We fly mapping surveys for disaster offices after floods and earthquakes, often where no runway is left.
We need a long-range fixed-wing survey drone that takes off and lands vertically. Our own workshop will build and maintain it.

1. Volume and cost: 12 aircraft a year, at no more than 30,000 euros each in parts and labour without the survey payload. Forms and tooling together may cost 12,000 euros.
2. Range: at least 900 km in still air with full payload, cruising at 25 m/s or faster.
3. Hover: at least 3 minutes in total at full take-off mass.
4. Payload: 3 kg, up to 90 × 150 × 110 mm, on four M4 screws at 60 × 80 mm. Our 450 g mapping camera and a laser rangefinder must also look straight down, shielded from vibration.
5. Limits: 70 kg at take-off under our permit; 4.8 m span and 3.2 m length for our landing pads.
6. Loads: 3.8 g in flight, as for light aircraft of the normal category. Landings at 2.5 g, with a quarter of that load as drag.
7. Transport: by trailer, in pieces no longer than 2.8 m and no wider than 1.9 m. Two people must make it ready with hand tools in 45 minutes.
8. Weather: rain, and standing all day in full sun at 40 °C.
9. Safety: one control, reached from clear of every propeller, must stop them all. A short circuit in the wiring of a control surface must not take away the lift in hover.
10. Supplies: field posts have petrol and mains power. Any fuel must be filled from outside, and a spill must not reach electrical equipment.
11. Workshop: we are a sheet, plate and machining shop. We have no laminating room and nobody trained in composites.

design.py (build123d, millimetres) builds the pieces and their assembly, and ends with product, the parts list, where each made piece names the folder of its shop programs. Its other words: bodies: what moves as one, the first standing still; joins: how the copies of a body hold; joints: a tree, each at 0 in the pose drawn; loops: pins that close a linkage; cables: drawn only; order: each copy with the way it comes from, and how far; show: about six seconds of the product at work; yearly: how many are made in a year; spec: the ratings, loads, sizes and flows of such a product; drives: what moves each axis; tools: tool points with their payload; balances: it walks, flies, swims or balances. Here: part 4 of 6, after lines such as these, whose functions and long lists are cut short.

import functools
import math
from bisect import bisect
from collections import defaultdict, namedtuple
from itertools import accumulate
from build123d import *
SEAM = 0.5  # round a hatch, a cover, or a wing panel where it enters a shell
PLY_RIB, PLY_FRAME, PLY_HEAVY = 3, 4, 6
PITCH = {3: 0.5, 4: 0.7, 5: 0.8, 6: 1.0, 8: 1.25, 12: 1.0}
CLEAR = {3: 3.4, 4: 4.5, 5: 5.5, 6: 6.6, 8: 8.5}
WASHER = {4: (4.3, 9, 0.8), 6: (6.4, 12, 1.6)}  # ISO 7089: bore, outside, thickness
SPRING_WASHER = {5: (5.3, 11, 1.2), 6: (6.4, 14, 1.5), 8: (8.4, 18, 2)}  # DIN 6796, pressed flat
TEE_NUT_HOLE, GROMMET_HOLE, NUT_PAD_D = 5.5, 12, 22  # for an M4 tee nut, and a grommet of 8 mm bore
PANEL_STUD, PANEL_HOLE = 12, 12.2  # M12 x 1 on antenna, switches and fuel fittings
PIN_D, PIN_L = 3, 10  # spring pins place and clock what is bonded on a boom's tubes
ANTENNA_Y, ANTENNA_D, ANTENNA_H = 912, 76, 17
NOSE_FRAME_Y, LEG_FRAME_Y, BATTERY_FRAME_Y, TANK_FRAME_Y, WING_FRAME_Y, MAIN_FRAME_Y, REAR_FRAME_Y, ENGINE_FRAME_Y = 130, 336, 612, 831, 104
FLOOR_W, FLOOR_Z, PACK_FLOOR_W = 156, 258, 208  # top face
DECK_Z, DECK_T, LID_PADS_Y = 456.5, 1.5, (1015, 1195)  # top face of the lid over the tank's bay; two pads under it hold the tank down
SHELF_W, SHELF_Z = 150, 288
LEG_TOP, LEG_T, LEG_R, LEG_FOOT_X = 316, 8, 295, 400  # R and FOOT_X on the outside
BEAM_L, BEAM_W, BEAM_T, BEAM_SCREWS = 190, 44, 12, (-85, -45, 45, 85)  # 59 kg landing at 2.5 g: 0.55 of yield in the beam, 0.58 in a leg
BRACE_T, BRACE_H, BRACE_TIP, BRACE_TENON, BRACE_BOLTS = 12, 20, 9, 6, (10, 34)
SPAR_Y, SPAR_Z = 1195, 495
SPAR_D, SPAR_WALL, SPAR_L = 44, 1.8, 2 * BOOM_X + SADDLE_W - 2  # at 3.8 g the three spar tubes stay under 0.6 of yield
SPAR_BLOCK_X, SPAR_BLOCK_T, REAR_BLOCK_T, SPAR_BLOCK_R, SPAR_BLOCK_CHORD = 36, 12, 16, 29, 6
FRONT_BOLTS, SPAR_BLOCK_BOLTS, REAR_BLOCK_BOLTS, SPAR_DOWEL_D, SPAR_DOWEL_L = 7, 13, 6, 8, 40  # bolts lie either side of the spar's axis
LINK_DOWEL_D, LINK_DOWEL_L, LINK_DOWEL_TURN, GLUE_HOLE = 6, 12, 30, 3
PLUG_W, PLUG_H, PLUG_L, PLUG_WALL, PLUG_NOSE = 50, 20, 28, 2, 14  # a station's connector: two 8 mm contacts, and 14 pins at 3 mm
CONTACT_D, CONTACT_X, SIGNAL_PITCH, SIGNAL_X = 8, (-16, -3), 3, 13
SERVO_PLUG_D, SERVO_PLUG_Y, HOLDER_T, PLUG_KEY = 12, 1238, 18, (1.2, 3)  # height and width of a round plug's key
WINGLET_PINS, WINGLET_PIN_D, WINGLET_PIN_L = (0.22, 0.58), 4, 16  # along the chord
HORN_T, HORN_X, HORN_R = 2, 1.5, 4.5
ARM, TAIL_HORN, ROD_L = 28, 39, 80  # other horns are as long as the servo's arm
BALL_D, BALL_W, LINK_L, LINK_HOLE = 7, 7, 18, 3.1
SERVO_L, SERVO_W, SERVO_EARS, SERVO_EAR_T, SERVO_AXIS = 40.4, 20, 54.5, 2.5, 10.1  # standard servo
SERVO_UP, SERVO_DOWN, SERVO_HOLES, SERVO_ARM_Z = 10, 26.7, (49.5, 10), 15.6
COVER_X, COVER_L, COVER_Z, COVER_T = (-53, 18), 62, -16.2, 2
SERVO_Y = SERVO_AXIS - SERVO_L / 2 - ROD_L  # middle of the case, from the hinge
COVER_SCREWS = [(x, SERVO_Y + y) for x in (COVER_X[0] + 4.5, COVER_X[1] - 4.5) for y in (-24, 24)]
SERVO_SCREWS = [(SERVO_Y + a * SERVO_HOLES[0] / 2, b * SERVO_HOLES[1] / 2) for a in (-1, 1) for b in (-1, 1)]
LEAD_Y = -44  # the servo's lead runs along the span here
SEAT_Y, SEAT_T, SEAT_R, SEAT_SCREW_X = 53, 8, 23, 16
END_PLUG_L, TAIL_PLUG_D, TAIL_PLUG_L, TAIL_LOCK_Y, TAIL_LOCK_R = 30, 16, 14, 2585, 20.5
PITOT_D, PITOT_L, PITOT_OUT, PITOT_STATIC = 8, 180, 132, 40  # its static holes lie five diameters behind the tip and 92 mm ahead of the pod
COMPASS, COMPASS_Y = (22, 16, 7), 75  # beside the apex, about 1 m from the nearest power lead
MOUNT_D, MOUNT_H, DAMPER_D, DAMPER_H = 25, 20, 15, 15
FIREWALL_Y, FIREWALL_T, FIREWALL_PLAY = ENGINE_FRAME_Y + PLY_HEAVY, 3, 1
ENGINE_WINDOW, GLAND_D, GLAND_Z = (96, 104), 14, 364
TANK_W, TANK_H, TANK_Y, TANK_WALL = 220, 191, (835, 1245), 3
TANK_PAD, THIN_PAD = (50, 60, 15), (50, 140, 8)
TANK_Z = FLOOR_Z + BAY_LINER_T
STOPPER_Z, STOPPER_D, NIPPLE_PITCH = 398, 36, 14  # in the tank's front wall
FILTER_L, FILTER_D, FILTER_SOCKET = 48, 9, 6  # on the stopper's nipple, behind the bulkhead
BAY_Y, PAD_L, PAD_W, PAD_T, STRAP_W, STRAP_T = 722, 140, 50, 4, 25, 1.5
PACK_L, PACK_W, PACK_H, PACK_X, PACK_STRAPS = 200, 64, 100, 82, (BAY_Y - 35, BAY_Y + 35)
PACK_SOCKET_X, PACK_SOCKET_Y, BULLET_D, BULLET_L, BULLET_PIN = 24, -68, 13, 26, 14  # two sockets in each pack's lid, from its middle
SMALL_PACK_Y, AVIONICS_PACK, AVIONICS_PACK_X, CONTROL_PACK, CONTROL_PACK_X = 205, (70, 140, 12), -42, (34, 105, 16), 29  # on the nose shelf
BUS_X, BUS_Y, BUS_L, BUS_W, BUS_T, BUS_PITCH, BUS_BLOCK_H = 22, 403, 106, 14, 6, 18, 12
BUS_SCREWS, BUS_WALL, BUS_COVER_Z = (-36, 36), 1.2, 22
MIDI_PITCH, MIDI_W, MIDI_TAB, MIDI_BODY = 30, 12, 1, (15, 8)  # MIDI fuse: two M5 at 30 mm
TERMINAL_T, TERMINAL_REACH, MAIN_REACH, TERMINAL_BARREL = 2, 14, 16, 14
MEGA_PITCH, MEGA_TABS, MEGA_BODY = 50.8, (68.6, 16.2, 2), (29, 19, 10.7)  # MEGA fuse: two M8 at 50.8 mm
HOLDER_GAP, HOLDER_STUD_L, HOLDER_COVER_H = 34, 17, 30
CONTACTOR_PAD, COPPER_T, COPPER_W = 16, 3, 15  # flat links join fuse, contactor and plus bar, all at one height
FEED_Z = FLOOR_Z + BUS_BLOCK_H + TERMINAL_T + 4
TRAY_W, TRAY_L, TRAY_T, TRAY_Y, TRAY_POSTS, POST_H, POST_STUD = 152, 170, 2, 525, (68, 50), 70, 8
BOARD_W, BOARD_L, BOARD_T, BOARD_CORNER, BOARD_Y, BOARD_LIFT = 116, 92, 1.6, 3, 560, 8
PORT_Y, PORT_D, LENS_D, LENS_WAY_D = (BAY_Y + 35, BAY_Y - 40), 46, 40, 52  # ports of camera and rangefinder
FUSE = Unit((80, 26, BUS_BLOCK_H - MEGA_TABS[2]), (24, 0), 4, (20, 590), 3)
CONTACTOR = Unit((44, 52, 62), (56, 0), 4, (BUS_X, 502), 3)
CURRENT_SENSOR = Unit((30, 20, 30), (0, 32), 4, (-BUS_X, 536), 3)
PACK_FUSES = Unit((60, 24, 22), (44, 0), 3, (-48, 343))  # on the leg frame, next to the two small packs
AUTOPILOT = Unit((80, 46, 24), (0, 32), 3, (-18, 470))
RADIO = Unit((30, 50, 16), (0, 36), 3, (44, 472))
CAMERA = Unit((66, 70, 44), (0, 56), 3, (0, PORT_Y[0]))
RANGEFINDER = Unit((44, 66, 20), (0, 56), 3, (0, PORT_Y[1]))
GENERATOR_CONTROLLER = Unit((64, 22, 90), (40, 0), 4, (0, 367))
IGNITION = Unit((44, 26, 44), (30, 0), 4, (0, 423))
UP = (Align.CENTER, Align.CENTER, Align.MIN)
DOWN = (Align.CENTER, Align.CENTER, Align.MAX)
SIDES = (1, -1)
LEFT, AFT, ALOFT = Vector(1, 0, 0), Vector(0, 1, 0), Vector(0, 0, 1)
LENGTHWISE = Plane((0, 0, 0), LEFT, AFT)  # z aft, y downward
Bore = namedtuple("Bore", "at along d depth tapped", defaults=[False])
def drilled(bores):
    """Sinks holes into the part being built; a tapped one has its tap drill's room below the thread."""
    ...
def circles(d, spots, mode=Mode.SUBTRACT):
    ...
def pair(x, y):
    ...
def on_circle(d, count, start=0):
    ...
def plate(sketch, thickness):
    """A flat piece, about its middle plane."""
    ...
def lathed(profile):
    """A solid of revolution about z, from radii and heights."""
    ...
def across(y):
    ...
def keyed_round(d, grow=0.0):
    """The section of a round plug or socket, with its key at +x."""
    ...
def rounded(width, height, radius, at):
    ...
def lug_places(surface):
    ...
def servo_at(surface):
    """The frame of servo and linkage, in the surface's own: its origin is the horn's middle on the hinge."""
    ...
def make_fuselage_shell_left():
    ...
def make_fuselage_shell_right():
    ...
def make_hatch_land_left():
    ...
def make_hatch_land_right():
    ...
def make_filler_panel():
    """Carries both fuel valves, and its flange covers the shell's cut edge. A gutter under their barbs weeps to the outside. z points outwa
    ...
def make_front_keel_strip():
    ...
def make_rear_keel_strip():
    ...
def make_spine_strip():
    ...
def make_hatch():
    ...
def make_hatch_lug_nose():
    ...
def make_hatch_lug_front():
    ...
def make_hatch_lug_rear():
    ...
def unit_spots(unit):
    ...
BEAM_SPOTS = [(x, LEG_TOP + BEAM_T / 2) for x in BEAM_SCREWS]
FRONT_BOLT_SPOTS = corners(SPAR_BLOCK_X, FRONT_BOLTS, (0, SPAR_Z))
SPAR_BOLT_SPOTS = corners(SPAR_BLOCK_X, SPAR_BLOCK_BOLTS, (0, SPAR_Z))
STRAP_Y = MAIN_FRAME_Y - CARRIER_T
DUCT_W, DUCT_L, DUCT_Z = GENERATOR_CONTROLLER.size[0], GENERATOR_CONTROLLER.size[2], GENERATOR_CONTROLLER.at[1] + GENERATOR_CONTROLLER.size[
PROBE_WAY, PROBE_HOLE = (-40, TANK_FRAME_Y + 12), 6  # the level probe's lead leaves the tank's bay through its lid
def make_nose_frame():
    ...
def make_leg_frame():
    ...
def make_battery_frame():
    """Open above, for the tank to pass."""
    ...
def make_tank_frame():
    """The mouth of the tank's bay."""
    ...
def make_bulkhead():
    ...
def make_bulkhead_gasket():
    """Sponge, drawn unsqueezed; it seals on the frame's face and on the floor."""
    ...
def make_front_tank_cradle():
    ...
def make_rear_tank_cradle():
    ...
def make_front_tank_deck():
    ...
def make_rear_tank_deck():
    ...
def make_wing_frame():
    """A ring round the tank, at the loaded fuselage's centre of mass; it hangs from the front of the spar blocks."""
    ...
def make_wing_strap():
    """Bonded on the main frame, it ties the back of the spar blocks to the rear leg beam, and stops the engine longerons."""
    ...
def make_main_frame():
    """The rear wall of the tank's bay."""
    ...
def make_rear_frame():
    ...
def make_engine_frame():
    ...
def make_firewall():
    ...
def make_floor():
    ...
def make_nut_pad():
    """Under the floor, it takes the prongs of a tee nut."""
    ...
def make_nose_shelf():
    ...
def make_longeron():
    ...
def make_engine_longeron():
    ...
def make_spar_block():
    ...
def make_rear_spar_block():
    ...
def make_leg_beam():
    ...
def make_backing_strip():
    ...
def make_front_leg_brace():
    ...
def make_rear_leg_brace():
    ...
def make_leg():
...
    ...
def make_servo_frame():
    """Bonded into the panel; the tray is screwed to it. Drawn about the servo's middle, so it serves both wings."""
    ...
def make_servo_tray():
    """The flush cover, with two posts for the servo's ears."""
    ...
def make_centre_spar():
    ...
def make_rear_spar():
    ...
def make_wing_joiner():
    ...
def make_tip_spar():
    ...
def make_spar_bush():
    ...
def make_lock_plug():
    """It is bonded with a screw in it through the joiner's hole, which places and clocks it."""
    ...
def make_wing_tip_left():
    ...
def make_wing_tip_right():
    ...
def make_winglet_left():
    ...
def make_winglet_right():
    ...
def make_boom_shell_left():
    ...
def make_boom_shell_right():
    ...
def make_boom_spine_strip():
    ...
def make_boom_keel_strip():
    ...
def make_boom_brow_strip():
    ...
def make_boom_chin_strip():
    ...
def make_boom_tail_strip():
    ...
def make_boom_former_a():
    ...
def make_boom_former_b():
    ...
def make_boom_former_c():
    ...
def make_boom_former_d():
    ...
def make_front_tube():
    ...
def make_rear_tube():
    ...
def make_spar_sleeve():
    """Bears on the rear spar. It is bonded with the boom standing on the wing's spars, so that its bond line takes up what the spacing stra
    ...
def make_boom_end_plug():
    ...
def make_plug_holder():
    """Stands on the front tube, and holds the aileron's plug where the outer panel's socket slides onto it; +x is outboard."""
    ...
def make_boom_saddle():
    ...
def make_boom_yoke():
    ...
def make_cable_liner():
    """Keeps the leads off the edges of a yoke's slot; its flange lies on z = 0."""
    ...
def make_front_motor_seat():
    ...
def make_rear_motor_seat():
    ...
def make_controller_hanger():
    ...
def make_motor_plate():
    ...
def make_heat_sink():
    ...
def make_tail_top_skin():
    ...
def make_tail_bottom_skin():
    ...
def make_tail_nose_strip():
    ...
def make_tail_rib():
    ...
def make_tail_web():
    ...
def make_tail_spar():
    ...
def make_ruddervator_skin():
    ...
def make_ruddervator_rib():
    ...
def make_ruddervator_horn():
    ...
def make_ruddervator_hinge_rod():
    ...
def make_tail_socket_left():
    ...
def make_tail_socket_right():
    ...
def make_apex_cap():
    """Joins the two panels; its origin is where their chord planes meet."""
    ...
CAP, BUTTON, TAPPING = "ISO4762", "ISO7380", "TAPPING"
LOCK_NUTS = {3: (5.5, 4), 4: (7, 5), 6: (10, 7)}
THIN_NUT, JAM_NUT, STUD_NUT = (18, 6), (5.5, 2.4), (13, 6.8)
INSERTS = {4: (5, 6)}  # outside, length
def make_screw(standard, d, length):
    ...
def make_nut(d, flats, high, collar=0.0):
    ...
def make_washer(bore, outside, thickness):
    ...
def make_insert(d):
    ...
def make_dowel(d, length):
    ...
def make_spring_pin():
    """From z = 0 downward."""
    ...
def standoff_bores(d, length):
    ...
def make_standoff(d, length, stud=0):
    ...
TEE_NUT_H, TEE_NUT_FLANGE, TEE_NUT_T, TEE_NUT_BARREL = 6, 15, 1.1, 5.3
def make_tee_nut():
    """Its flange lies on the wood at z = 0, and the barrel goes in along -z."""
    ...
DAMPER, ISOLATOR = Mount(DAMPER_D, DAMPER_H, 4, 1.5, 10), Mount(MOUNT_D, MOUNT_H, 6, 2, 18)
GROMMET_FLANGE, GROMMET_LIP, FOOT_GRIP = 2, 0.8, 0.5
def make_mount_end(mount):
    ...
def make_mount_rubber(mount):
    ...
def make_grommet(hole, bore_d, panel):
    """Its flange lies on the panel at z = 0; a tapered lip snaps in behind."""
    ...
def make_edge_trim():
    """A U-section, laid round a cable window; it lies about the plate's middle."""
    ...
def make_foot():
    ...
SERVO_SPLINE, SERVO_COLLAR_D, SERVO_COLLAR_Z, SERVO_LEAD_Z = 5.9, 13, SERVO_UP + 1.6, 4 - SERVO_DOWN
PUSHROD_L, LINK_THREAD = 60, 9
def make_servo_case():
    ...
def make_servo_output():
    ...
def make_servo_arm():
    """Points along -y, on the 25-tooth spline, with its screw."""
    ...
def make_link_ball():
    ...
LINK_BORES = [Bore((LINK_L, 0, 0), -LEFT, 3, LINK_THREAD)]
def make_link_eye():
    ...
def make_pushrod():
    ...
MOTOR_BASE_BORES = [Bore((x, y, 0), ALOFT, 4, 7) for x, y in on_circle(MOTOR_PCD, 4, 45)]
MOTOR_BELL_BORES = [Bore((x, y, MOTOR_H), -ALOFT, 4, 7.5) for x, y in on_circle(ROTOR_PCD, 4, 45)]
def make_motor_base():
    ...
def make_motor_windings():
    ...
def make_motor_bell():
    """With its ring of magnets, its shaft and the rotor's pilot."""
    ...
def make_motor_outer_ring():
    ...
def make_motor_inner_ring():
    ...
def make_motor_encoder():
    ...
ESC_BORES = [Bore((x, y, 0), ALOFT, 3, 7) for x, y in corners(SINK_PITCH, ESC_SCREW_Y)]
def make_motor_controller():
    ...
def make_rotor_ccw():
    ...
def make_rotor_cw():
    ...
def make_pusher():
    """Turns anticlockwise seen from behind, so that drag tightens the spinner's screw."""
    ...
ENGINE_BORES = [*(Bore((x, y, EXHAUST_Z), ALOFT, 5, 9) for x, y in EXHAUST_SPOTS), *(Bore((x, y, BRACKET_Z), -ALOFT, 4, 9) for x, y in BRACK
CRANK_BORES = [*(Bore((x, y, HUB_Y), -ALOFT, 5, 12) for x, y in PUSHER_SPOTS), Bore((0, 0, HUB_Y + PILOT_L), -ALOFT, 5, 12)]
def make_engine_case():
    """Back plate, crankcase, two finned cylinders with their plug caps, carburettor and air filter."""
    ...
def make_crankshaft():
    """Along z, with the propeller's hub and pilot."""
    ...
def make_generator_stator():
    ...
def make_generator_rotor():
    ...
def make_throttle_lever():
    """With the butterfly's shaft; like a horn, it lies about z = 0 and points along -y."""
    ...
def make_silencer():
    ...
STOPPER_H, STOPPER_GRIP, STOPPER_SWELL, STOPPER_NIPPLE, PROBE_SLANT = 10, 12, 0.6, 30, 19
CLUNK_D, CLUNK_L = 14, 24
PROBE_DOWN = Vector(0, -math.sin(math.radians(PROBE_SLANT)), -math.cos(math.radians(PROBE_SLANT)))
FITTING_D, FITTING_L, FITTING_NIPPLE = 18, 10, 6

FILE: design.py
def make_fuel_stopper():
    """Drawn as its screw has swelled it in the tank's wall, with y upward. Nipples from the top: vent, feed, filling. Probe and pick-up slant to the floor at the tank's rear wall,
    where the fuel gathers on the wing and in a climb, and end in a felt filter. The vent's tube, which rises into the air space, is left off"""
    r, reach = STOPPER_D / 2, (STOPPER_Z - TANK_Z - TANK_WALL - CLUNK_D / 2) / -PROBE_DOWN.Y
    with BuildPart() as stopper:
        add(lathed([(0, STOPPER_H), (r + 2, STOPPER_H), (r + 4, STOPPER_H - 2), (r + 4, 0), (r + STOPPER_SWELL, 0), (r + STOPPER_SWELL, -STOPPER_GRIP), (0, -STOPPER_GRIP)]))
        add(Plane((0, 0, 4 - STOPPER_GRIP), z_dir=PROBE_DOWN) * lathed([(0, 0), (4, 0), (4, reach - CLUNK_L), (CLUNK_D / 2, reach - CLUNK_L), (CLUNK_D / 2, reach), (0, reach)]))
        add([Solid.make_cylinder(2, STOPPER_NIPPLE, Plane((0, k * NIPPLE_PITCH, STOPPER_H / 2), z_dir=LEFT)) for k in (-1, 0, 1)])
    return stopper.part


def make_flank_fitting(mouth):
    """Its flange lies on the filler panel at z = 0, and the hose's nipple points inward."""
    with BuildPart() as fitting:
        add(lathed([(0, 1), (mouth / 2, 1), (mouth / 2, 3), (FITTING_D / 2 - 1, 3), (FITTING_D / 2, 2), (FITTING_D / 2, 0), (PANEL_STUD / 2, 0), (PANEL_STUD / 2, -FITTING_L), (2, -FITTING_L),
                    (2, -FITTING_L - FITTING_NIPPLE), (0, -FITTING_L - FITTING_NIPPLE)]))
    return fitting.part


def make_fuel_filter():
    r = FILTER_D / 2
    with BuildPart() as body:
        add(lathed([(0, FILTER_SOCKET), (1.8, FILTER_SOCKET), (1.8, 0), (r, 0), (r, FILTER_L - 10), (2, FILTER_L - 7), (2, FILTER_L), (0, FILTER_L)]))
    return body.part


def pack(width, length, high):
    with BuildPart() as cells:
        Box(width, length, high, align=UP)
        fillet(cells.edges().filter_by(Axis.Z), 3)
    return cells.part


def make_lift_battery():
    with BuildPart() as cells:
        add(pack(PACK_W, PACK_L, PACK_H))
        drilled([Bore((x, y, PACK_H), -ALOFT, CONTACT_D, BULLET_PIN + 1) for x, y in pair(PACK_SOCKET_X, PACK_SOCKET_Y)])
    return cells.part


def make_bullet_plug():
    with BuildPart() as plug:
        add(lathed([(0, -BULLET_PIN), (CONTACT_D / 2 - 1, -BULLET_PIN), (CONTACT_D / 2, 1 - BULLET_PIN), (CONTACT_D / 2, 0), (BULLET_D / 2, 0), (BULLET_D / 2, BULLET_L), (0, BULLET_L)]))
    return plug.part


def make_tank_pad(size):
    with BuildPart() as pad:
        Box(*size, align=UP)
    return pad.part


def strap(loads, shelf):
    """Drawn taut round its loads (middle, width, height) and the shelf under them, which reaches between these x."""
    with BuildSketch() as held:
        for x, width, high in loads:
            with Locations((x, 0)):
                Rectangle(width, high, align=(Align.CENTER, Align.MIN))
        with Locations((shelf[0], 0)):
            Rectangle(shelf[1] - shelf[0], PLY_FRAME, align=(Align.MIN, Align.MAX))
        make_hull()
    with BuildSketch() as band:
        offset(held.sketch, STRAP_T)
        add(held.sketch, mode=Mode.SUBTRACT)
    return plate(band.sketch, STRAP_W)


def make_pack_strap():
    return strap([(PACK_X, PACK_W, PAD_T + PACK_H)], (PACK_X - PACK_W / 2, PACK_FLOOR_W / 2))


def make_nose_strap():
    return strap([(x, size[0], size[2]) for x, size in ((AVIONICS_PACK_X, AVIONICS_PACK), (CONTROL_PACK_X, CONTROL_PACK))], (-SHELF_W / 2, SHELF_W / 2))


# ---------------------------------------------------------------- electrics

AERIAL_H, LENS_L, EAR_W, GLAND_L = 80, 32, 11, 9


def unit_bores(unit):
    d, depth = (CLEAR[unit.thread], unit.ears) if unit.ears else (unit.thread, 7)
    return [Bore((x - unit.at[0], y - unit.at[1], 0), ALOFT, d, depth) for x, y in unit_spots(unit)]


def make_unit(unit, features=()):
    """A boxed unit on z = 0; features: x, y, diameter and height of what stands on it, or hangs under it."""
    with BuildPart() as box:
        Box(*unit.size, align=UP)
        fillet(box.edges().filter_by(Axis.Z), 3)
        chamfer(box.faces().sort_by(Axis.Z)[-1].edges(), 1)
        if unit.ears:
            with BuildSketch():
                SlotCenterToCenter(max(unit.pitch), EAR_W, rotation=90 * bool(unit.pitch[1]))
            extrude(amount=unit.ears)
        for x, y, d, high in features:
            with Locations((x, y, unit.size[2] * (high > 0))):
                Cylinder(d / 2, abs(high), align=UP if high > 0 else DOWN)
        drilled(unit_bores(unit))
    return box.part


CONTACTOR_BORES = [Bore((0, y - CONTACTOR.at[1], BUS_BLOCK_H), -ALOFT, 6, 10) for _, y in CONTACTOR_SPOTS]
HOLDER_STUDS = [Bore((x - FUSE.at[0], 0, FUSE.size[2]), ALOFT, 8, HOLDER_STUD_L) for x, _ in FUSE_STUDS]
CHARGER_BORES = [Bore((x, GENERATOR_CONTROLLER.size[1] / 2, DUCT_L / 2 + z), -AFT, 3, 9) for x, z in DUCT_SPOTS]


def make_contactor():
    """With a tapped terminal at the foot of each end."""
    with BuildPart() as contactor:
        add(make_unit(CONTACTOR, [(0, 0, 36, 6)]))
        extrude(rounded(CONTACTOR_PAD, CONTACTOR.size[1] + 2 * CONTACTOR_PAD, 2, (0, 0)), amount=BUS_BLOCK_H)
        drilled(CONTACTOR_BORES)
    return contactor.part


def make_current_sensor():
    """The minus lead passes through its window."""
    with BuildPart() as sensor:
        add(make_unit(CURRENT_SENSOR))
        drilled([Bore((0, -CURRENT_SENSOR.size[1] / 2, FEED_Z - FLOOR_Z), AFT, 13, CURRENT_SENSOR.size[1])])
    return sensor.part


def make_generator_controller():
    with BuildPart() as controller:
        add(make_unit(GENERATOR_CONTROLLER, [(0, GLAND_Z - GENERATOR_CONTROLLER.at[1], GLAND_D, -GLAND_L)]))
        drilled(CHARGER_BORES)
    return controller.part


def make_fuse_holder():
    """Each stud has a steel shoulder, on which its nut clamps."""
    with BuildPart() as holder:
        add(pack(*FUSE.size))
        with Locations((0, 0, FUSE.ears)):
            Box(HOLDER_GAP, FUSE.size[1], FUSE.size[2], align=UP, mode=Mode.SUBTRACT)
        with Locations(*[stud.at for stud in HOLDER_STUDS]):
            Cylinder(4, HOLDER_STUD_L, align=UP)
        drilled(unit_bores(FUSE))
    return holder.part


def make_fuse_cover():
    """It pushes onto the holder, with a notch for the link and one for the terminal."""
    width, length = (size - FOOT_GRIP for size in FUSE.size[:2])
    with BuildPart() as cover:
        add(Pos(0, 0, 1) * pack(width + 2 * BUS_WALL, length + 2 * BUS_WALL, HOLDER_COVER_H - 1))
        add(pack(width, length, HOLDER_COVER_H - BUS_WALL), mode=Mode.SUBTRACT)
        with Locations((-MEGA_PITCH / 2, -length / 2, 0)):
            Box(COPPER_W + 2, 8, BUS_BLOCK_H + COPPER_T + 1, align=UP, mode=Mode.SUBTRACT)
        with Locations((width / 2, 0, 0)):
            Box(8, 13, FEED_Z - FLOOR_Z + 6.5, align=UP, mode=Mode.SUBTRACT)
    return cover.part


def make_main_fuse():
    """Its tabs lie on z = 0."""
    with BuildPart() as fuse:
        with BuildSketch():
            add(rounded(*MEGA_TABS[:2], 3, (0, 0)))
            circles(CLEAR[8], pair(MEGA_PITCH / 2, 0))
        extrude(amount=MEGA_TABS[2])
        with Locations((0, 0, MEGA_TABS[2] / 2)):
            Box(*MEGA_BODY)
    return fuse.part


def make_satellite_antenna():
    with BuildPart() as puck:
        Cylinder(ANTENNA_D / 2, ANTENNA_H, align=UP)
        fillet(puck.edges().sort_by(Axis.Z)[-1], 10)
        Cylinder(PANEL_STUD / 2, 12, align=DOWN)
    return puck.part


def make_pitot():
    with BuildPart() as probe:
        add(lathed([(0.8, 0), (1.5, 0), (PITOT_D / 2, 6), (PITOT_D / 2, PITOT_L), (0, PITOT_L), (0, 12), (0.8, 12)]))
        drilled([Bore((x, y, PITOT_STATIC), (-x, -y, 0), 1, 2) for x, y in on_circle(PITOT_D + 1, 4)])
    return probe.part


SWITCH_CASE, SWITCH_COLLAR, SWITCH_BUSH_L, LEVER_PIVOT, LEVER_L, LEVER_TILT = (29, 19, 20), (16, 2), 11, 8, 16, 11
SWITCH_DEPTH = SWITCH_COLLAR[1] + SWITCH_CASE[2]


def make_switch_body():
    """Its collar bears on the shell from inside, at z = 0; the lever throws along x."""
    with BuildPart() as body:
        Cylinder(PANEL_STUD / 2, SWITCH_BUSH_L, align=UP)
        Cylinder(SWITCH_COLLAR[0] / 2, SWITCH_COLLAR[1], align=DOWN)
        with Locations((0, 0, -SWITCH_DEPTH)):
            Box(*SWITCH_CASE, align=UP)
        with Locations((0, 0, LEVER_PIVOT)):
            Sphere(3.6, mode=Mode.SUBTRACT)
            Cylinder(2.9, SWITCH_BUSH_L, align=UP, mode=Mode.SUBTRACT)
    return body.part


def make_switch_lever():
    """Thrown to off; it must be pulled out before it moves."""
    with BuildPart() as lever:
        with Locations(Location((0, 0, LEVER_PIVOT), (0, -LEVER_TILT, 0))):
            Sphere(3.5)
            Cone(1.8, 2.8, LEVER_L, align=UP)
        fillet(lever.faces().filter_by(GeomType.PLANE).edges(), 1.5)
    return lever.part


def make_terminal(upright, thread=5, reach=TERMINAL_REACH):
    """A ring tongue on z = 0, with its barrel at +x."""
    with BuildPart() as terminal:
        with BuildSketch():
            Circle(thread + 1)
            Rectangle(reach + 1, thread + 2, align=(Align.MIN, Align.CENTER))
            circles(SPRING_WASHER[thread][0], [(0, 0)])
        extrude(amount=TERMINAL_T)
        barrel = Plane((reach, 0, 0)) if upright else Plane((reach, 0, TERMINAL_T + 4), z_dir=LEFT)
        add(Solid.make_cylinder(4.2 if upright else 5.5, TERMINAL_BARREL, barrel))
    return terminal.part


def make_branch_fuse():
    """Its tabs lie on z = 0, from the hole at the origin along +x."""
    with BuildPart() as fuse:
        with BuildSketch():
            add(rounded(MIDI_PITCH + MIDI_W, MIDI_W, 2, (MIDI_PITCH / 2, 0)))
            circles(CLEAR[5], [(0, 0), (MIDI_PITCH, 0)])
        extrude(amount=MIDI_TAB)
        with Locations((MIDI_PITCH / 2, 0, MIDI_TAB / 2)):
            Box(MIDI_BODY[0], MIDI_W, MIDI_BODY[1])
    return fuse.part


def keyed(width, high):
    """The nose of a plug, with one corner cut off."""
    with BuildSketch() as nose:
        Rectangle(width, high)
        chamfer(nose.vertices().sort_by_distance((width, high))[0], high / 4)
    return nose.sketch


def connector(d, plug):
    """Socket and plug meet on z = 0, the socket below; they mate blind, on a tapered nose."""
    nose = keyed(*[0.55 * d - SEAM * plug] * 2)
    with BuildPart() as housing:
        extrude(keyed_round(d), amount=TAIL_PLUG_L, dir=ALOFT if plug else -ALOFT)
        extrude(nose, amount=0.45 * TAIL_PLUG_L - SEAM * plug, dir=-ALOFT, taper=8 * plug, mode=Mode.ADD if plug else Mode.SUBTRACT)
    return housing.part


def station_connector(plug):
    """They meet on z = 0, the socket below. The socket's contacts stand in a well, and enter the plug's nose."""
    with BuildSketch() as nose:
        add(keyed(*(size - 2 * PLUG_WALL + 0.04 * plug for size in (PLUG_W, PLUG_H))))
        circles(CONTACT_D + 0.1 * plug, [(x, 0) for x in CONTACT_X])
        with Locations((SIGNAL_X, 0)):
            with GridLocations(SIGNAL_PITCH, SIGNAL_PITCH, 5, 3) as grid:
                pins = [place.position for place in grid.local_locations][:-1]
        with Locations(*[Vector(SIGNAL_X, 0) + pin for pin in pins]):
            Rectangle(*[0.8 + 0.2 * plug] * 2, mode=Mode.SUBTRACT)
    with BuildPart() as housing:
        Box(PLUG_W, PLUG_H, PLUG_L, align=UP if plug else DOWN)
        extrude(nose.sketch, amount=PLUG_NOSE, dir=-ALOFT, mode=Mode.ADD if plug else Mode.SUBTRACT)
    return housing.part


# ================================================================ parts list

WHITE, BLUE, ORANGE, BLACK, BRIGHT, PLY, VARNISHED = "white paint", "#1460c4 paint", "#e2571e paint", "black anodised", "aluminium", "birch", "varnished birch"
ALLOY, SPAR_ALLOY = "aluminium 6061-T6", "aluminium 7075-T6"
MADE = {
    ("ASA", WHITE): [make_fuselage_shell_left, make_fuselage_shell_right, make_boom_shell_left, make_boom_shell_right, make_tail_bottom_skin, make_aileron_skin_a, make_aileron_skin_b, make_ruddervator_skin],
    ("ASA", BLUE): [make_hatch, make_tail_top_skin],
    ("plywood", WHITE): [make_root_bottom_skin, make_inner_bottom_skin_left, make_inner_bottom_skin_right, make_outer_bottom_skin_left, make_outer_bottom_skin_right],
    ("plywood", BLUE): [make_root_top_skin, make_inner_top_skin_left, make_inner_top_skin_right, make_outer_top_skin_left, make_outer_top_skin_right],
    ("PET", "white plastic"): [make_bay_liner],
    ("ASA", "white plastic"): [make_hatch_land_left, make_hatch_land_right, make_front_keel_strip, make_rear_keel_strip, make_spine_strip, make_boom_spine_strip, make_boom_keel_strip, make_boom_brow_strip,
                               make_boom_chin_strip, make_boom_tail_strip, make_inner_nose_strip_left, make_inner_nose_strip_right, make_outer_nose_strip_left, make_outer_nose_strip_right, make_tail_nose_strip],
    ("plywood", VARNISHED): [make_nose_frame, make_leg_frame, make_battery_frame, make_tank_frame, make_front_tank_cradle, make_rear_tank_cradle, make_front_tank_deck, make_rear_tank_deck,
                             make_main_frame, make_rear_frame, make_engine_frame, make_floor, make_nut_pad, make_nose_shelf],
    ("plywood", PLY): [make_root_rib, make_kink_rib, make_inner_rib_a, make_inner_rib_b, make_socket_rib, make_outer_root_rib, make_outer_rib_a, make_outer_rib_b, make_outer_rib_c, make_outer_rib_d, make_outer_rib_e,
                       make_tip_rib, make_servo_rib, make_root_stringer, make_inner_stringer, make_outer_stringer, make_short_stringer, make_aileron_web, make_aileron_inner_rib, make_aileron_outer_rib,
                       make_tail_rib, make_tail_web, make_ruddervator_rib, make_boom_former_a, make_boom_former_b, make_boom_former_c, make_boom_former_d],
    (SPAR_ALLOY, BRIGHT): [make_centre_spar, make_wing_joiner, make_tip_spar, make_front_tube, make_tail_spar, make_leg_beam, make_front_leg_brace, make_rear_leg_brace, make_spar_block, make_boom_link,
                           make_hinge_lug, make_aileron_horn, make_ruddervator_horn],
    (SPAR_ALLOY, WHITE): [make_rear_tube],
    (SPAR_ALLOY, BLACK): [make_leg],
    (ALLOY, BRIGHT): [make_longeron, make_engine_longeron, make_rear_spar, make_aileron_hinge_rod, make_ruddervator_hinge_rod,
                      make_wing_frame, make_wing_strap, make_rear_spar_block, make_backing_strip, make_spar_sleeve, make_boom_saddle, make_boom_yoke, make_front_motor_seat, make_rear_motor_seat, make_controller_hanger,
                      make_spar_bush, make_lock_plug, make_boom_end_plug, make_avionics_tray, make_payload_plate, make_payload_deck, make_firewall, make_pusher_washer, make_spinner,
                      make_front_drain, make_rear_drain],
    (ALLOY, BLACK): [make_motor_plate, make_rotor_clamp],
    ("aluminium 6063-T6", BLACK): [make_heat_sink, make_cooling_duct],
    ("aluminium 5052-H32", BRIGHT): [make_throttle_bracket, make_bulkhead],
    ("foam", "black rubber"): [make_bulkhead_gasket],
    ("copper", "tin"): [make_bus_bar, make_fuse_post, make_bus_link, make_fuse_link],
    ("PA12", "white plastic"): [make_servo_frame, make_servo_tray, make_hatch_lug_nose, make_hatch_lug_front, make_hatch_lug_rear, make_bus_block, make_bus_cover,
                                make_cable_liner, make_plug_holder],
    ("PA12", WHITE): [make_tail_socket_left, make_tail_socket_right, make_filler_panel],
    ("PA12", BLUE): [make_wing_tip_left, make_wing_tip_right, make_apex_cap],
    ("PA12", ORANGE): [make_winglet_left, make_winglet_right],
    ("HDPE", "#ece8dc plastic"): [make_tank],
    ("FR4", "green"): [make_power_board],
}
SHAPES, PIECES = {}, {}
for (material, finish), makers in MADE.items():
    for maker in makers:
        folder = maker.__name__.removeprefix("make_")
        title = " ".join(word.upper() if len(word) == 1 else word for word in folder.capitalize().split("_"))
        SHAPES[title], PIECES[title] = maker, {"folder": folder, "material": material, "finish": finish}


def listed(point):
    return [round(v, 4) + 0.0 for v in Vector(point)]


def threads(bores, male=False):
    return [{"male": male, "d": b.d, "pitch": PITCH[b.d], "from": listed(b.at), "to": listed(Vector(b.at) + Vector(b.along) * b.depth)} for b in bores]


def bought(name, maker, sold_as, material=None, finish=None, grams=None, **more):
    entry = {"bought": sold_as, "material": material, "finish": finish, "grams": grams, **more}
    SHAPES[name], PIECES[name] = maker, {key: value for key, value in entry.items() if value}
    return name


def screw(standard, d, length):
    kind, size = {CAP: "Cap", BUTTON: "Button", TAPPING: "Tapping"}[standard], f"{'M' * (standard != TAPPING)}{d}x{length}"
    return bought(f"{kind} screw {size}", functools.partial(make_screw, standard, d, length), f"{standard} {size}")


for size in LOCK_NUTS:
    bought(f"Lock nut M{size}", functools.partial(make_nut, size, *LOCK_NUTS[size], 0.36), f"ISO10511 M{size}")
for size in WASHER:
    bought(f"Washer M{size}", functools.partial(make_washer, *WASHER[size]), f"ISO7089 M{size}")
for size, grams in zip(SPRING_WASHER, (0.7, 1.4, 3.1)):
    bought(f"Spring washer M{size}", functools.partial(make_washer, *SPRING_WASHER[size]), f"conical spring washer DIN 6796 for M{size}", "spring steel", "zinc steel", grams)
bought("Stud nut", functools.partial(make_nut, 8, *STUD_NUT), "ISO4032 M8")
bought("Panel nut", functools.partial(make_nut, PANEL_STUD, *THIN_NUT), "ISO4035 M12x1")
bought("Jam nut M3", functools.partial(make_nut, 3, *JAM_NUT), "ISO4032 M3")
for size, (_, long) in INSERTS.items():
    bought(f"Insert M{size}", functools.partial(make_insert, size), f"INSERT M{size}x{long}")
for title, sizes in (("Winglet pin", (WINGLET_PIN_D, WINGLET_PIN_L)), ("Spar dowel", (SPAR_DOWEL_D, SPAR_DOWEL_L)), ("Link dowel", (LINK_DOWEL_D, LINK_DOWEL_L))):
    bought(title, functools.partial(make_dowel, *sizes), "ISO2338 {}x{}".format(*sizes))
bought("Spring pin", make_spring_pin, f"slotted spring pin ISO 8752 {PIN_D} x {PIN_L}, heavy duty, 6.32 kN", "spring steel", "blackened steel", 0.326, flexible=True)
bought("Pushrod", make_pushrod, f"ROD M3x{PUSHROD_L}")
bought("Board standoff", functools.partial(make_standoff, 3, BOARD_LIFT), "hexagon standoff M3 x 8, female-female, 5.5 across flats, brass", "brass", "brass", 1.41, threads=threads(standoff_bores(3, BOARD_LIFT)))
bought("Tray post", functools.partial(make_standoff, 4, POST_H, POST_STUD), "hexagon standoff M4 x 70, male-female, 7 across flats, aluminium", "aluminium", BRIGHT, 7.8,
       threads=threads(standoff_bores(4, POST_H)[1:]) + threads([Bore((0, 0, 0), -ALOFT, 4, POST_STUD)], True))
# Four gel mounts carry the autopilot's tray at 26 Hz and the camera at 22 Hz, far below rotors (70 Hz) and engine (95 to 117 Hz)
for title, mount, kind, rubber, grams in (("Damper", DAMPER, "silicone gel mount, 3 N/mm,", "silicone gel", (2.9, 2.2)), ("Isolator", ISOLATOR, "silicone buffer mount", "silicone rubber, 55 shore a", (11.3, 8.8))):
    sold_as = f"{kind} {mount.d} x {mount.high} M{mount.thread}, two studs {mount.stud} mm"
    bought(f"{title} end", functools.partial(make_mount_end, mount), sold_as, "zinc steel", "zinc steel", grams[0], threads=threads([Bore((0, 0, 0), -ALOFT, mount.thread, mount.stud)], True))
    bought(f"{title} rubber", functools.partial(make_mount_rubber, mount), sold_as, rubber, "black", grams[1], flexible=True)
bought("Tee nut", make_tee_nut, f"tee nut M4 x {TEE_NUT_H}, four prongs, steel", "mild steel", "zinc steel", 1.9, threads=threads([Bore((0, 0, TEE_NUT_T - TEE_NUT_H), ALOFT, 4, TEE_NUT_H)]))
for title, sizes, grams in (("Grommet", (GROMMET_HOLE, 8, FIREWALL_T), 0.9), ("Lead grommet", (PROBE_HOLE, 3.2, DECK_T), 0.2)):
    bought(title, functools.partial(make_grommet, *sizes), "push-in grommet for a {} mm hole, bore {}, {} mm panel".format(*sizes), "rubber FKM", "black rubber", grams)
bought("Edge trim", make_edge_trim, "rubber edge trim for a 3 mm panel, 225 long", "rubber NBR", "black rubber", 2, flexible=True)
bought("Foot", make_foot, "rubber end cap for flat bar 25 x 8", "rubber", "black rubber", 4)

SERVO = "digital servo 40 x 20, 8 V, 3.2 N m at stall, 4 A, with 28 mm aluminium arm"
bought("Servo case", make_servo_case, SERVO, "pa6, glass-filled", "black plastic", 63.8)
bought("Servo output", make_servo_output, SERVO, "brass", "brass", 1.2)
bought("Servo arm", make_servo_arm, SERVO, "aluminium", BLACK, 2)
bought("Link eye", make_link_eye, "ball link M3 with 3 mm ball", "pa6, glass-filled", "black plastic", 0.6, threads=threads(LINK_BORES))
bought("Link ball", make_link_ball, "ball link M3 with 3 mm ball", "brass", "brass", 1.1)

MOTOR = "brushless outrunner motor 90 x 48, 125 rpm/V, 52 V, 2.6 kW rated, 5.2 kW peak, with parking encoder"
bought("Lift motor base", make_motor_base, MOTOR, "aluminium", BLACK, 95, threads=threads(MOTOR_BASE_BORES))
bought("Lift motor stator", make_motor_windings, MOTOR, "electrical steel and copper", "copper", 513)
bought("Lift motor bell", make_motor_bell, MOTOR, "aluminium, steel and magnets", BLACK, 312, threads=threads(MOTOR_BELL_BORES))
bought("Lift motor bearing outer ring", make_motor_outer_ring, MOTOR, "bearing steel", "steel", 7)
bought("Lift motor bearing inner ring", make_motor_inner_ring, MOTOR, "bearing steel", "steel", 4)
bought("Lift motor encoder", make_motor_encoder, MOTOR, "pbt", "black plastic", 5)
bought("Motor controller", make_motor_controller, "brushless motor controller 14S, 120 A, opto-isolated PWM input and speed output, with rotor parking, potted to IP67", "aluminium", BLACK, 240, threads=threads(ESC_BORES))
bought("Lift rotor CCW", make_rotor_ccw, "carbon propeller 31 x 10.4, anticlockwise", "carbon fibre", "black plastic", 125)
bought("Lift rotor CW", make_rotor_cw, "carbon propeller 31 x 10.4, clockwise", "carbon fibre", "black plastic", 125)
bought("Pusher", make_pusher, "pusher propeller 23 x 12", "carbon fibre", ORANGE, 150)

ENGINE = "two-stroke petrol aero motor, opposed twin 70 cc, 5 kW, with carburettor and 1 kW starter-generator"
bought("Engine case", make_engine_case, ENGINE, "aluminium", "#4b4e52 paint", 1500, threads=threads(ENGINE_BORES))
bought("Crankshaft", make_crankshaft, ENGINE, "steel", "steel", 520, threads=threads(CRANK_BORES))
bought("Generator stator", make_generator_stator, ENGINE, "electrical steel and copper", "copper", 480)
bought("Generator rotor", make_generator_rotor, ENGINE, "steel and magnets", "blackened steel", 300)
bought("Throttle lever", make_throttle_lever, ENGINE, "steel", "zinc steel", 9)
bought("Silencer", make_silencer, "two-into-one canister silencer for 70 cc twin", "stainless steel", "blackened steel", 380)
bought("Fuel stopper", make_fuel_stopper, "expanding tank stopper 36 mm with 400 mm pick-up and felt filter, vent tube, filling tube and level probe", "rubber NBR", "black rubber", 60)
for title, mouth, sold_as in (("Filling valve", 8, "self-closing fuelling valve M12 with sealing ring, 4 mm barb"), ("Vent valve", 3, "tank vent M12 with sealing ring and anti-spill float, 4 mm barb")):
    bought(title, functools.partial(make_flank_fitting, mouth), sold_as, "aluminium", BRIGHT, 6, threads=threads([Bore((0, 0, 0), -ALOFT, PANEL_STUD, FITTING_L)], True))

for title, size in (("Tank pad", TANK_PAD), ("Thin tank pad", THIN_PAD)):
    bought(title, functools.partial(make_tank_pad, size), "self-adhesive foam pad {} x {} x {}".format(*size), "NBR foam", "black rubber", 6)
bought("Fuel filter", make_fuel_filter, "inline fuel filter, 4 mm push-in socket and barb", "aluminium", BRIGHT, 9)

bought("Lift battery", make_lift_battery, "lithium polymer pack 7S 25.9 V 16 Ah 25 C with protection, thermistor and 8 mm bullet sockets", "lithium cells", "#2c3036 plastic", 2650)
bought("Pack plug", make_bullet_plug, "8 mm bullet plug for 25 mm2, in a polarised insulating housing", "brass", "#d9a514 plastic", 12)
bought("Avionics battery", functools.partial(pack, *AVIONICS_PACK), "lithium polymer pack 2S 7.4 V 5 Ah with protection and thermistor", "lithium cells", "#b8bcc2 plastic", 240)
bought("Control battery", functools.partial(pack, *CONTROL_PACK), "lithium polymer pack 2S 7.4 V 2.2 Ah with protection and thermistor", "lithium cells", "#b8bcc2 plastic", 120)
bought("Foam pad", functools.partial(pack, PAD_W, PAD_L, PAD_T), f"self-adhesive foam pad {PAD_L} x {PAD_W} x {PAD_T}", "NBR foam", "black rubber", 4)
bought("Battery strap", make_pack_strap, "hook-and-loop strap 25 x 450", "webbing", "black fabric", 10, flexible=True)
bought("Nose strap", make_nose_strap, "hook-and-loop strap 25 x 450", "webbing", "black fabric", 10, flexible=True)
for title, amps in (("Station fuse", 100), ("Charger fuse", 25)):
    bought(title, make_branch_fuse, f"MIDI bolt-down fuse {amps} A 70 V", "copper", "tin", 5)
bought("Main fuse", make_main_fuse, "MEGA bolt-down fuse 300 A 70 V", "copper", "tin", 22)
bought("Fuse cover", make_fuse_cover, "push-on cover for MEGA fuse holder", "rubber", "red rubber", 10)
UNITS = {"Fuse holder": FUSE, "Contactor": CONTACTOR, "Current sensor": CURRENT_SENSOR, "Generator controller": GENERATOR_CONTROLLER}
bought("Fuse holder", make_fuse_holder, "MEGA fuse holder 500 A, two M8 studs on steel shoulders", "pa6, glass-filled", "black plastic", 50, threads=threads(HOLDER_STUDS, True))
bought("Contactor", make_contactor, "sealed DC contactor 300 A 100 V, 500 A for a minute, with precharge, 8 V coil, M6 terminals", "pa6, glass-filled", "black plastic", 380, threads=threads(CONTACTOR_BORES))
bought("Current sensor", make_current_sensor, "Hall current and voltage sensor 500 A 60 V, 13 mm window, analogue outputs", "pa6, glass-filled", "black plastic", 55)
bought("Generator controller", make_generator_controller, "starter-generator and engine controller 58 V 1 kW, 8.2 V 8 A charging output on its own lead, terminated CAN, potted in aluminium", "aluminium", BLACK, 260,
       threads=threads(unit_bores(GENERATOR_CONTROLLER) + CHARGER_BORES))
for title, unit, features, sold_as, grams in (
        ("Pack fuse box", PACK_FUSES, [], "covered holder for three blade fuses, with 30 A, 10 A and 5 A", 35),
        ("Autopilot", AUTOPILOT, [(0, 0, 30, 12)], "flight controller 5 V 3 W with inertial unit, barometer, compass and two CAN ports", 100),
        ("Radio", RADIO, [(8, -14, 8, AERIAL_H)], "command radio 5 V 4 W with whip aerial", 50),
        ("Camera", CAMERA, [(0, 0, LENS_D, -LENS_L)], "mapping camera 8 V 6 W with 35 mm lens", 450),
        ("Rangefinder", RANGEFINDER, [(0, side * 8, 14, -LENS_L) for side in SIDES], "laser rangefinder 100 m, 5 V 1 W", 50),
        ("Ignition", IGNITION, [], "twin capacitor ignition 8 V 6 W", 140)):
    UNITS[bought(title, functools.partial(make_unit, unit, features), sold_as, "pa6, glass-filled", "black plastic", grams, threads=threads(unit_bores(unit)))] = unit
bought("Satellite antenna", make_satellite_antenna, "satellite receiver, 5 V 1 W, M12 stud", "asa", "white plastic", 80, threads=threads([Bore((0, 0, 0), -ALOFT, PANEL_STUD, 12)], True))
bought("Compass", functools.partial(pack, *COMPASS), "potted compass module, 5 V, CAN with 120 ohm termination", "pa6", "black plastic", 5)
bought("Airspeed probe", make_pitot, "pitot-static probe 8 x 180 with built-in sensor, 5 V, CAN with 120 ohm termination", "aluminium", BRIGHT, 18)
SWITCH = "sealed locking toggle switch, two poles, on-off, 30 A 28 V, M12 bush"
bought("Switch body", make_switch_body, SWITCH, "pa6", "black plastic", 22, threads=threads([Bore((0, 0, 0), ALOFT, PANEL_STUD, SWITCH_BUSH_L)], True))
bought("Switch lever", make_switch_lever, SWITCH, "brass", "chrome", 3)
bought("Feed terminal", functools.partial(make_terminal, False), "copper tube terminal 25 mm2, M5, with insulating sleeve", "copper", "tin", 10)
bought("Main terminal", functools.partial(make_terminal, False, 8, MAIN_REACH), "copper tube terminal 25 mm2, M8, with insulating sleeve", "copper", "tin", 13)
bought("Station terminal", functools.partial(make_terminal, True), "copper tube terminal 10 mm2, M5, 90 degrees, with insulating sleeve", "copper", "tin", 6)
for half in ("socket", "plug"):
    bought(f"Station {half}", functools.partial(station_connector, half == "plug"), f"keyed latching hybrid {half}, two 8 mm contacts 120 A and 14 pins 5 A", "pa6", "#d9a514 plastic", 38)
    for title, d, pins, grams in (("Servo", SERVO_PLUG_D, 3, 3), ("Tail lead", TAIL_PLUG_D, 7, 5)):
        bought(f"{title} {half}", functools.partial(connector, d, half == "plug"), f"blind-mate {half}, keyed, with floating insert and no latch, {pins} pins 5 A", "pa6", "#d9a514 plastic", grams)


# ================================================================ assembly

PLACES, BODIES = defaultdict(list), defaultdict(list, airframe=[])
GROUPS, JOINS, JOINTS, LOOPS, DRIVES, CABLES = [], [], [], [], [], []
HAND = {1: "left", -1: "right"}


def facing(point, out):
    return Plane(point, z_dir=out).location


def join(how, first, second):
    JOINS.extend([a, b, how] for a in first for b in second)


class Stage:
    """A sub-assembly and the order in which it is built. Places are given in the frame `at` on the left; side -1 mirrors them."""

    def __init__(self, name, at=Location(), side=1, body="airframe"):
        self.name, self.at, self.side, self.body, self.steps = name, at, side, body, []

    def within(self, name, at=Location(), body=None):
        return Stage(name, self.at * at, self.side, body or self.body)

    def seen(self, at=Location(), side=1, body=None):
        """The same stage, in another frame."""
        view = Stage(self.name, self.at * at, self.side * side, body or self.body)
        view.steps = self.steps
        return view

    def point(self, *local):
        x, y, z = (self.at * Pos(*local)).position
        return Vector(self.side * x, y, z)

    def way(self, local):
        return self.point(local) - self.point(0, 0, 0)

    def copy(self, piece, place=Location(), flip="y", body=None):
        """flip: the piece's axis that turns over when it is mirrored."""
        plane = Plane(place)
        x, z = (self.way(v) * (self.side if flip == name else 1) for name, v in (("x", plane.x_dir), ("z", plane.z_dir)))
        PLACES[piece].append(Plane(self.point(plane.origin), x, z).location)
        BODIES[body or self.body].append(name := f"{piece}-{len(PLACES[piece])}")
        return name

    def step(self, names, way=None, travel=0):
        """way: where it comes from, or a list of moves from its place outward."""
        moves = {} if way is None else {"path": [listed(self.way(move)) for move in way]} if isinstance(way, list) else {"from": listed(self.way(way)), "travel": travel}
        self.steps.append({"put": names, **moves})
        return list(names)

    def put(self, piece, places=Location(), way=None, travel=0, flip="y", glued=(), body=None):
        names = [self.copy(piece, place, flip, body) for place in (places if isinstance(places, list) else [places])]
        join("glue", names, glued)
        return self.step(names, way, travel)

    def take(self, stage, way, travel=0):
        """Brings in a finished sub-assembly."""
        GROUPS.append({"group": stage.name, "steps": stage.steps})
        self.step(["@" + stage.name], way, travel)

    def fasten(self, piece, d, seats, out, travel, washer, body):
        if washer:
            self.put(f"Washer M{d}", [facing(seat, out) for seat in seats], out, travel, body=body)
        return self.put(piece, [facing(Vector(seat) + out * (WASHER[d][2] if washer else 0), out) for seat in seats], out, travel, body=body)

    def screws(self, standard, d, length, seats, out, washer=False, body=None):
        return self.fasten(screw(standard, d, length), d, seats, out, length + 2, washer, body)

    def nuts(self, d, seats, out, washer=False, body=None):
        return self.fasten(f"Lock nut M{d}", d, seats, out, 2 * d, washer, body)

    def clamp_terminals(self, d, seats, piece):
        """From above, each on a spring washer."""
        self.put(f"Spring washer M{d}", [Pos(seat) for seat in seats], ALOFT, 20)
        return self.put(piece, [Pos(Vector(seat) + ALOFT * SPRING_WASHER[d][2]) for seat in seats], ALOFT, 20)

    def mounts(self, kind, seats, out):
        high = {"Damper": DAMPER_H, "Isolator": MOUNT_H}[kind]
        for seat in seats:
            self.step([self.copy(f"{kind} end", facing(seat, out)), self.copy(f"{kind} rubber", facing(seat, out)), self.copy(f"{kind} end", facing(Vector(seat) + out * high, -out))], out, 25)

    def tee_nuts(self, seats, out, panel):
        """They are driven in with epoxy, as they can't be reached again."""
        self.put("Tee nut", [facing(seat, out) for seat in seats], out, TEE_NUT_H + 2, glued=panel)

    def pins(self, spots):
        """spots: y, z and the two copies that each pin joins; all go in from the aircraft's left."""
        out = LEFT * self.side
        for pin, (_, _, *pinned) in zip(self.put("Spring pin", [facing(out * SEAT_R + Vector(0, y, z), out) for y, z, *_ in spots], out, PIN_L + 2), spots):
            join("press", [pin], pinned)

    def stringers(self, piece, bay, side, way, glued):
        places = []
        for u in bay.shares[side]:
            start, end = (stringer_middle(bay.table, x, u, side) for x in (bay.start + PLY_RIB, bay.start + bay.length))
            along = (end - start).normalized()
            places.append(Plane(start + along * (bay.length / 2 - PLY_RIB), along, along.cross(ALOFT)).location)
        return self.put(piece, places, way, 60, "z", glued)

    def unit(self, name, place, wall, screw_length):
        """Stands a boxed unit on a wall, and screws it on through its ears, or else from behind."""
        unit, plane = UNITS[name], Plane(place)
        names = self.put(name, place, plane.z_dir, 40)
        self.screws(BUTTON, unit.thread, screw_length, [plane.from_local_coords(Vector(b.at) + ALOFT * (unit.ears or -wall)) for b in unit_bores(unit)], plane.z_dir * (1 if unit.ears else -1))
        return names

    def strap(self, piece, y, z, load):
        name = self.copy(piece, Pos(0, 0, z) * across(y).location, "z")
        self.steps.append({"put": [name], "in_place": "tied"})
        join("tie", [name], load)

    def hinge(self, name, at, axis, on="airframe", **more):
        JOINTS.append({"name": name, "type": "hinge", "on": on, "moves": name, "at": listed(self.point(at)), "axis": listed(self.way(axis)), **more})

    def cable(self, d, finish, *points):
        """Runs straight from point to point, with round bends."""
        points = [self.point(p) for p in points]
        runs = [b - a for a, b in zip(points, points[1:])]
        wanted = [max(3.2 * d * math.tan(math.radians(a.get_angle(b)) / 2), d) for a, b in zip(runs, runs[1:])]
        room = [run.length * 0.99 / (a + b or 1) for run, a, b in zip(runs, [0, *wanted], [*wanted, 0])]
        through = [(points[0], runs[0])]
        for corner, come, go, want, before, after in zip(points[1:], runs, runs[1:], wanted, room, room[1:]):
            cut = want * min(before, after, 1.5)
            through += [(corner - come.normalized() * cut, come), (corner + go.normalized() * cut, go)]
        CABLES.append({"d": d, "finish": finish, "through": [["airframe", listed(p), listed(way.normalized())] for p, way in [*through, (points[-1], runs[-1])]]})


def frame_at(y, thickness=0):
    return across(y + thickness / 2).location


def rib_at(x, y=0, z=0):
    """Square to the span, with its own x aft."""
    return Pos(x, y, z) * Plane.YZ.location


def spanwise(x, y, z):
    return Plane((x, y, z), ALOFT, LEFT).location


def lengthwise(x, y, z):
    return Pos(x, y, z) * LENGTHWISE.location


def level(spots, z):
    return [(x, y, z) for x, y in spots]


def upright(spots, y):
    return [(x, y, z) for x, z in spots]


# ---------------------------------------------------------------- servo and linkage

SERVO_AT = rib_at(-SERVO_ARM_Z, -ROD_L)
BALL_X = (HORN_T + BALL_W) / 2
SERVO_LEAD = [(SERVO_LEAD_Z - SERVO_ARM_Z, y, 0) for y in (SERVO_AXIS - ROD_L, LEAD_Y)]
SERVO_SEATS = [(SERVO_EAR_T - SERVO_ARM_Z, y, z) for y, z in SERVO_SCREWS]


def put_servo(kit, axis, swing, way, horn=ARM):
    """kit: a stage in the servo's frame. A horn longer than the arm gears it down."""
    case, output, ratio = kit.copy("Servo case", SERVO_AT), kit.copy("Servo output", SERVO_AT, body=f"{axis} servo"), horn / ARM
    kit.step([case, output, kit.copy("Servo arm", SERVO_AT, "x", f"{axis} servo")], way, 45)
    DRIVES.append({"joint": axis, "by": [case, output], "rated": round(1.1 * ratio, 1), "peak": round(3.2 * ratio, 1), "speed": round(400 / ratio)})
    kit.hinge(axis, (0, 0, 0), LEFT, range=[-swing, swing])
    kit.hinge(f"{axis} servo", (0, -ROD_L, 0), LEFT)


def put_linkage(stage, at, axis, horn=ARM):
    kit, link = stage.seen(at), stage.within(f"{axis} link", at, f"{axis} link")
    first, second = Vector(BALL_X, -ROD_L, -ARM), Vector(BALL_X, 0, -horn)
    along = (second - first).normalized()
    ends = ((first, along, f"{axis} servo"), (second, -along, axis))
    link.put("Pushrod", facing((first + second + along * PUSHROD_L) / 2, along))
    for ball, way, body in ends:
        eye = Plane(ball, way, LEFT).location
        link.put("Jam nut M3", Plane(ball + way * LINK_L, LEFT.cross(along), way).location, -way, 12)
        link.step([link.copy("Link eye", eye), link.copy("Link ball", eye, body=body)], -way, 12)
    kit.take(link, LEFT, 15)
    for ball, way, body in ends:
        kit.screws(CAP, 3, 14, [ball + LEFT * (BALL_W / 2)], LEFT, body=body)
        kit.nuts(3, [(-HORN_T / 2, ball.Y, ball.Z)], -LEFT, body=body)
    kit.hinge(f"{axis} link", first, LEFT, f"{axis} servo")
    LOOPS.append({"between": [f"{axis} link", axis], "at": listed(kit.point(second)), "axis": listed(kit.way(LEFT))})


def fit_surface(panel, at, surface, axis, swing, web, skins, ribs, horn, rod):
    """Builds an aileron or a ruddervator on its hinge rod, bonds its lugs into the panel's web, and adds the servo. at: its frame in the panel."""
    flap, lugs = panel.within(axis, at, axis), [rib_at(s) for s in lug_places(surface)]
    lower = flap.put(skins[1], Rot(0, 180, 0), flip="x")
    inside = [name for piece, s in zip((*ribs, horn), ((PLY_RIB - surface.length) / 2, (surface.length - PLY_RIB) / 2, HORN_X)) for name in flap.put(piece, rib_at(s), ALOFT, 50, "z", lower)]
    flap.put(skins[0], Location(), ALOFT, 30, "x", inside + lower)
    middle = flap.put("Hinge lug", lugs[1], -AFT, 25, "z", web, "airframe")
    pin = flap.put(rod, spanwise(-hinge_rod_length(surface) / 2, 0, 0), LEFT, surface.length + 20, body="airframe")
    for lug, way in ((lugs[0], -LEFT), (lugs[2], LEFT)):
        flap.put("Hinge lug", lug, way, 10, "z", web + pin, "airframe")
    panel.take(flap, Plane(at).y_dir, 60)
    kit = at * servo_at(surface)
    tray = panel.within(f"{axis} servo tray", kit)
    tray.put("Servo tray", Pos(0, SERVO_Y, 0))
    put_servo(tray, axis, swing, ALOFT, surface.horn)
    tray.screws(TAPPING, 3.5, 9.5, SERVO_SEATS, LEFT)
    panel.take(tray, -Plane(kit).z_dir, 40)
    panel.screws(TAPPING, 2.9, 9.5, [(kit * Pos(x, y, COVER_Z)).position for x, y in COVER_SCREWS], -Plane(kit).z_dir)
    put_linkage(panel, kit, axis, surface.horn)


# ---------------------------------------------------------------- fuselage

def fit_leg_beam(craft, y, out, backing):
    """y: the frame's face that it stands on; backing: where its screws' heads lie, which are low and round behind the tank."""
    craft.put("Leg beam", Plane((0, y, LEG_TOP + BEAM_T / 2), LEFT * out, ALOFT).location, AFT * out, 20)
    craft.screws(CAP if out < 0 else BUTTON, 5, 20, upright(BEAM_SPOTS, backing), -AFT * out)
    brace = craft.put("Front leg brace" if out < 0 else "Rear leg brace", Plane((0, y, LEG_TOP + BEAM_T), AFT * out, LEFT * out).location, ALOFT, 20)
    craft.screws(CAP, 5, 30, [(0, y + out * reach, LEG_TOP + BEAM_T + BRACE_H) for reach in BRACE_BOLTS], ALOFT)
    return brace


def fit_spar(craft):
    """With its two blocks, between wing frame and wing strap."""
    carrier = Stage("centre spar")
    spar = carrier.put("Centre spar", spanwise(-SPAR_L / 2, SPAR_Y, SPAR_Z))
    for side in SIDES:
        block = carrier.put("Spar block", rib_at(side * SPAR_BLOCK_X, SPAR_Y, SPAR_Z), LEFT * side, SPAR_L / 2, glued=spar)
        join("press", carrier.put("Spar dowel", lengthwise(side * SPAR_BLOCK_X, STRAP_Y - SPAR_DOWEL_L, SPAR_Z), AFT, SPAR_DOWEL_L + 2), block + spar)
    craft.take(carrier, ALOFT, 90)
    craft.screws(CAP, 6, 16, upright(FRONT_BOLT_SPOTS, WING_FRAME_Y), -AFT)
    craft.screws(CAP, 6, 16, upright(SPAR_BOLT_SPOTS, MAIN_FRAME_Y), AFT)
    return spar
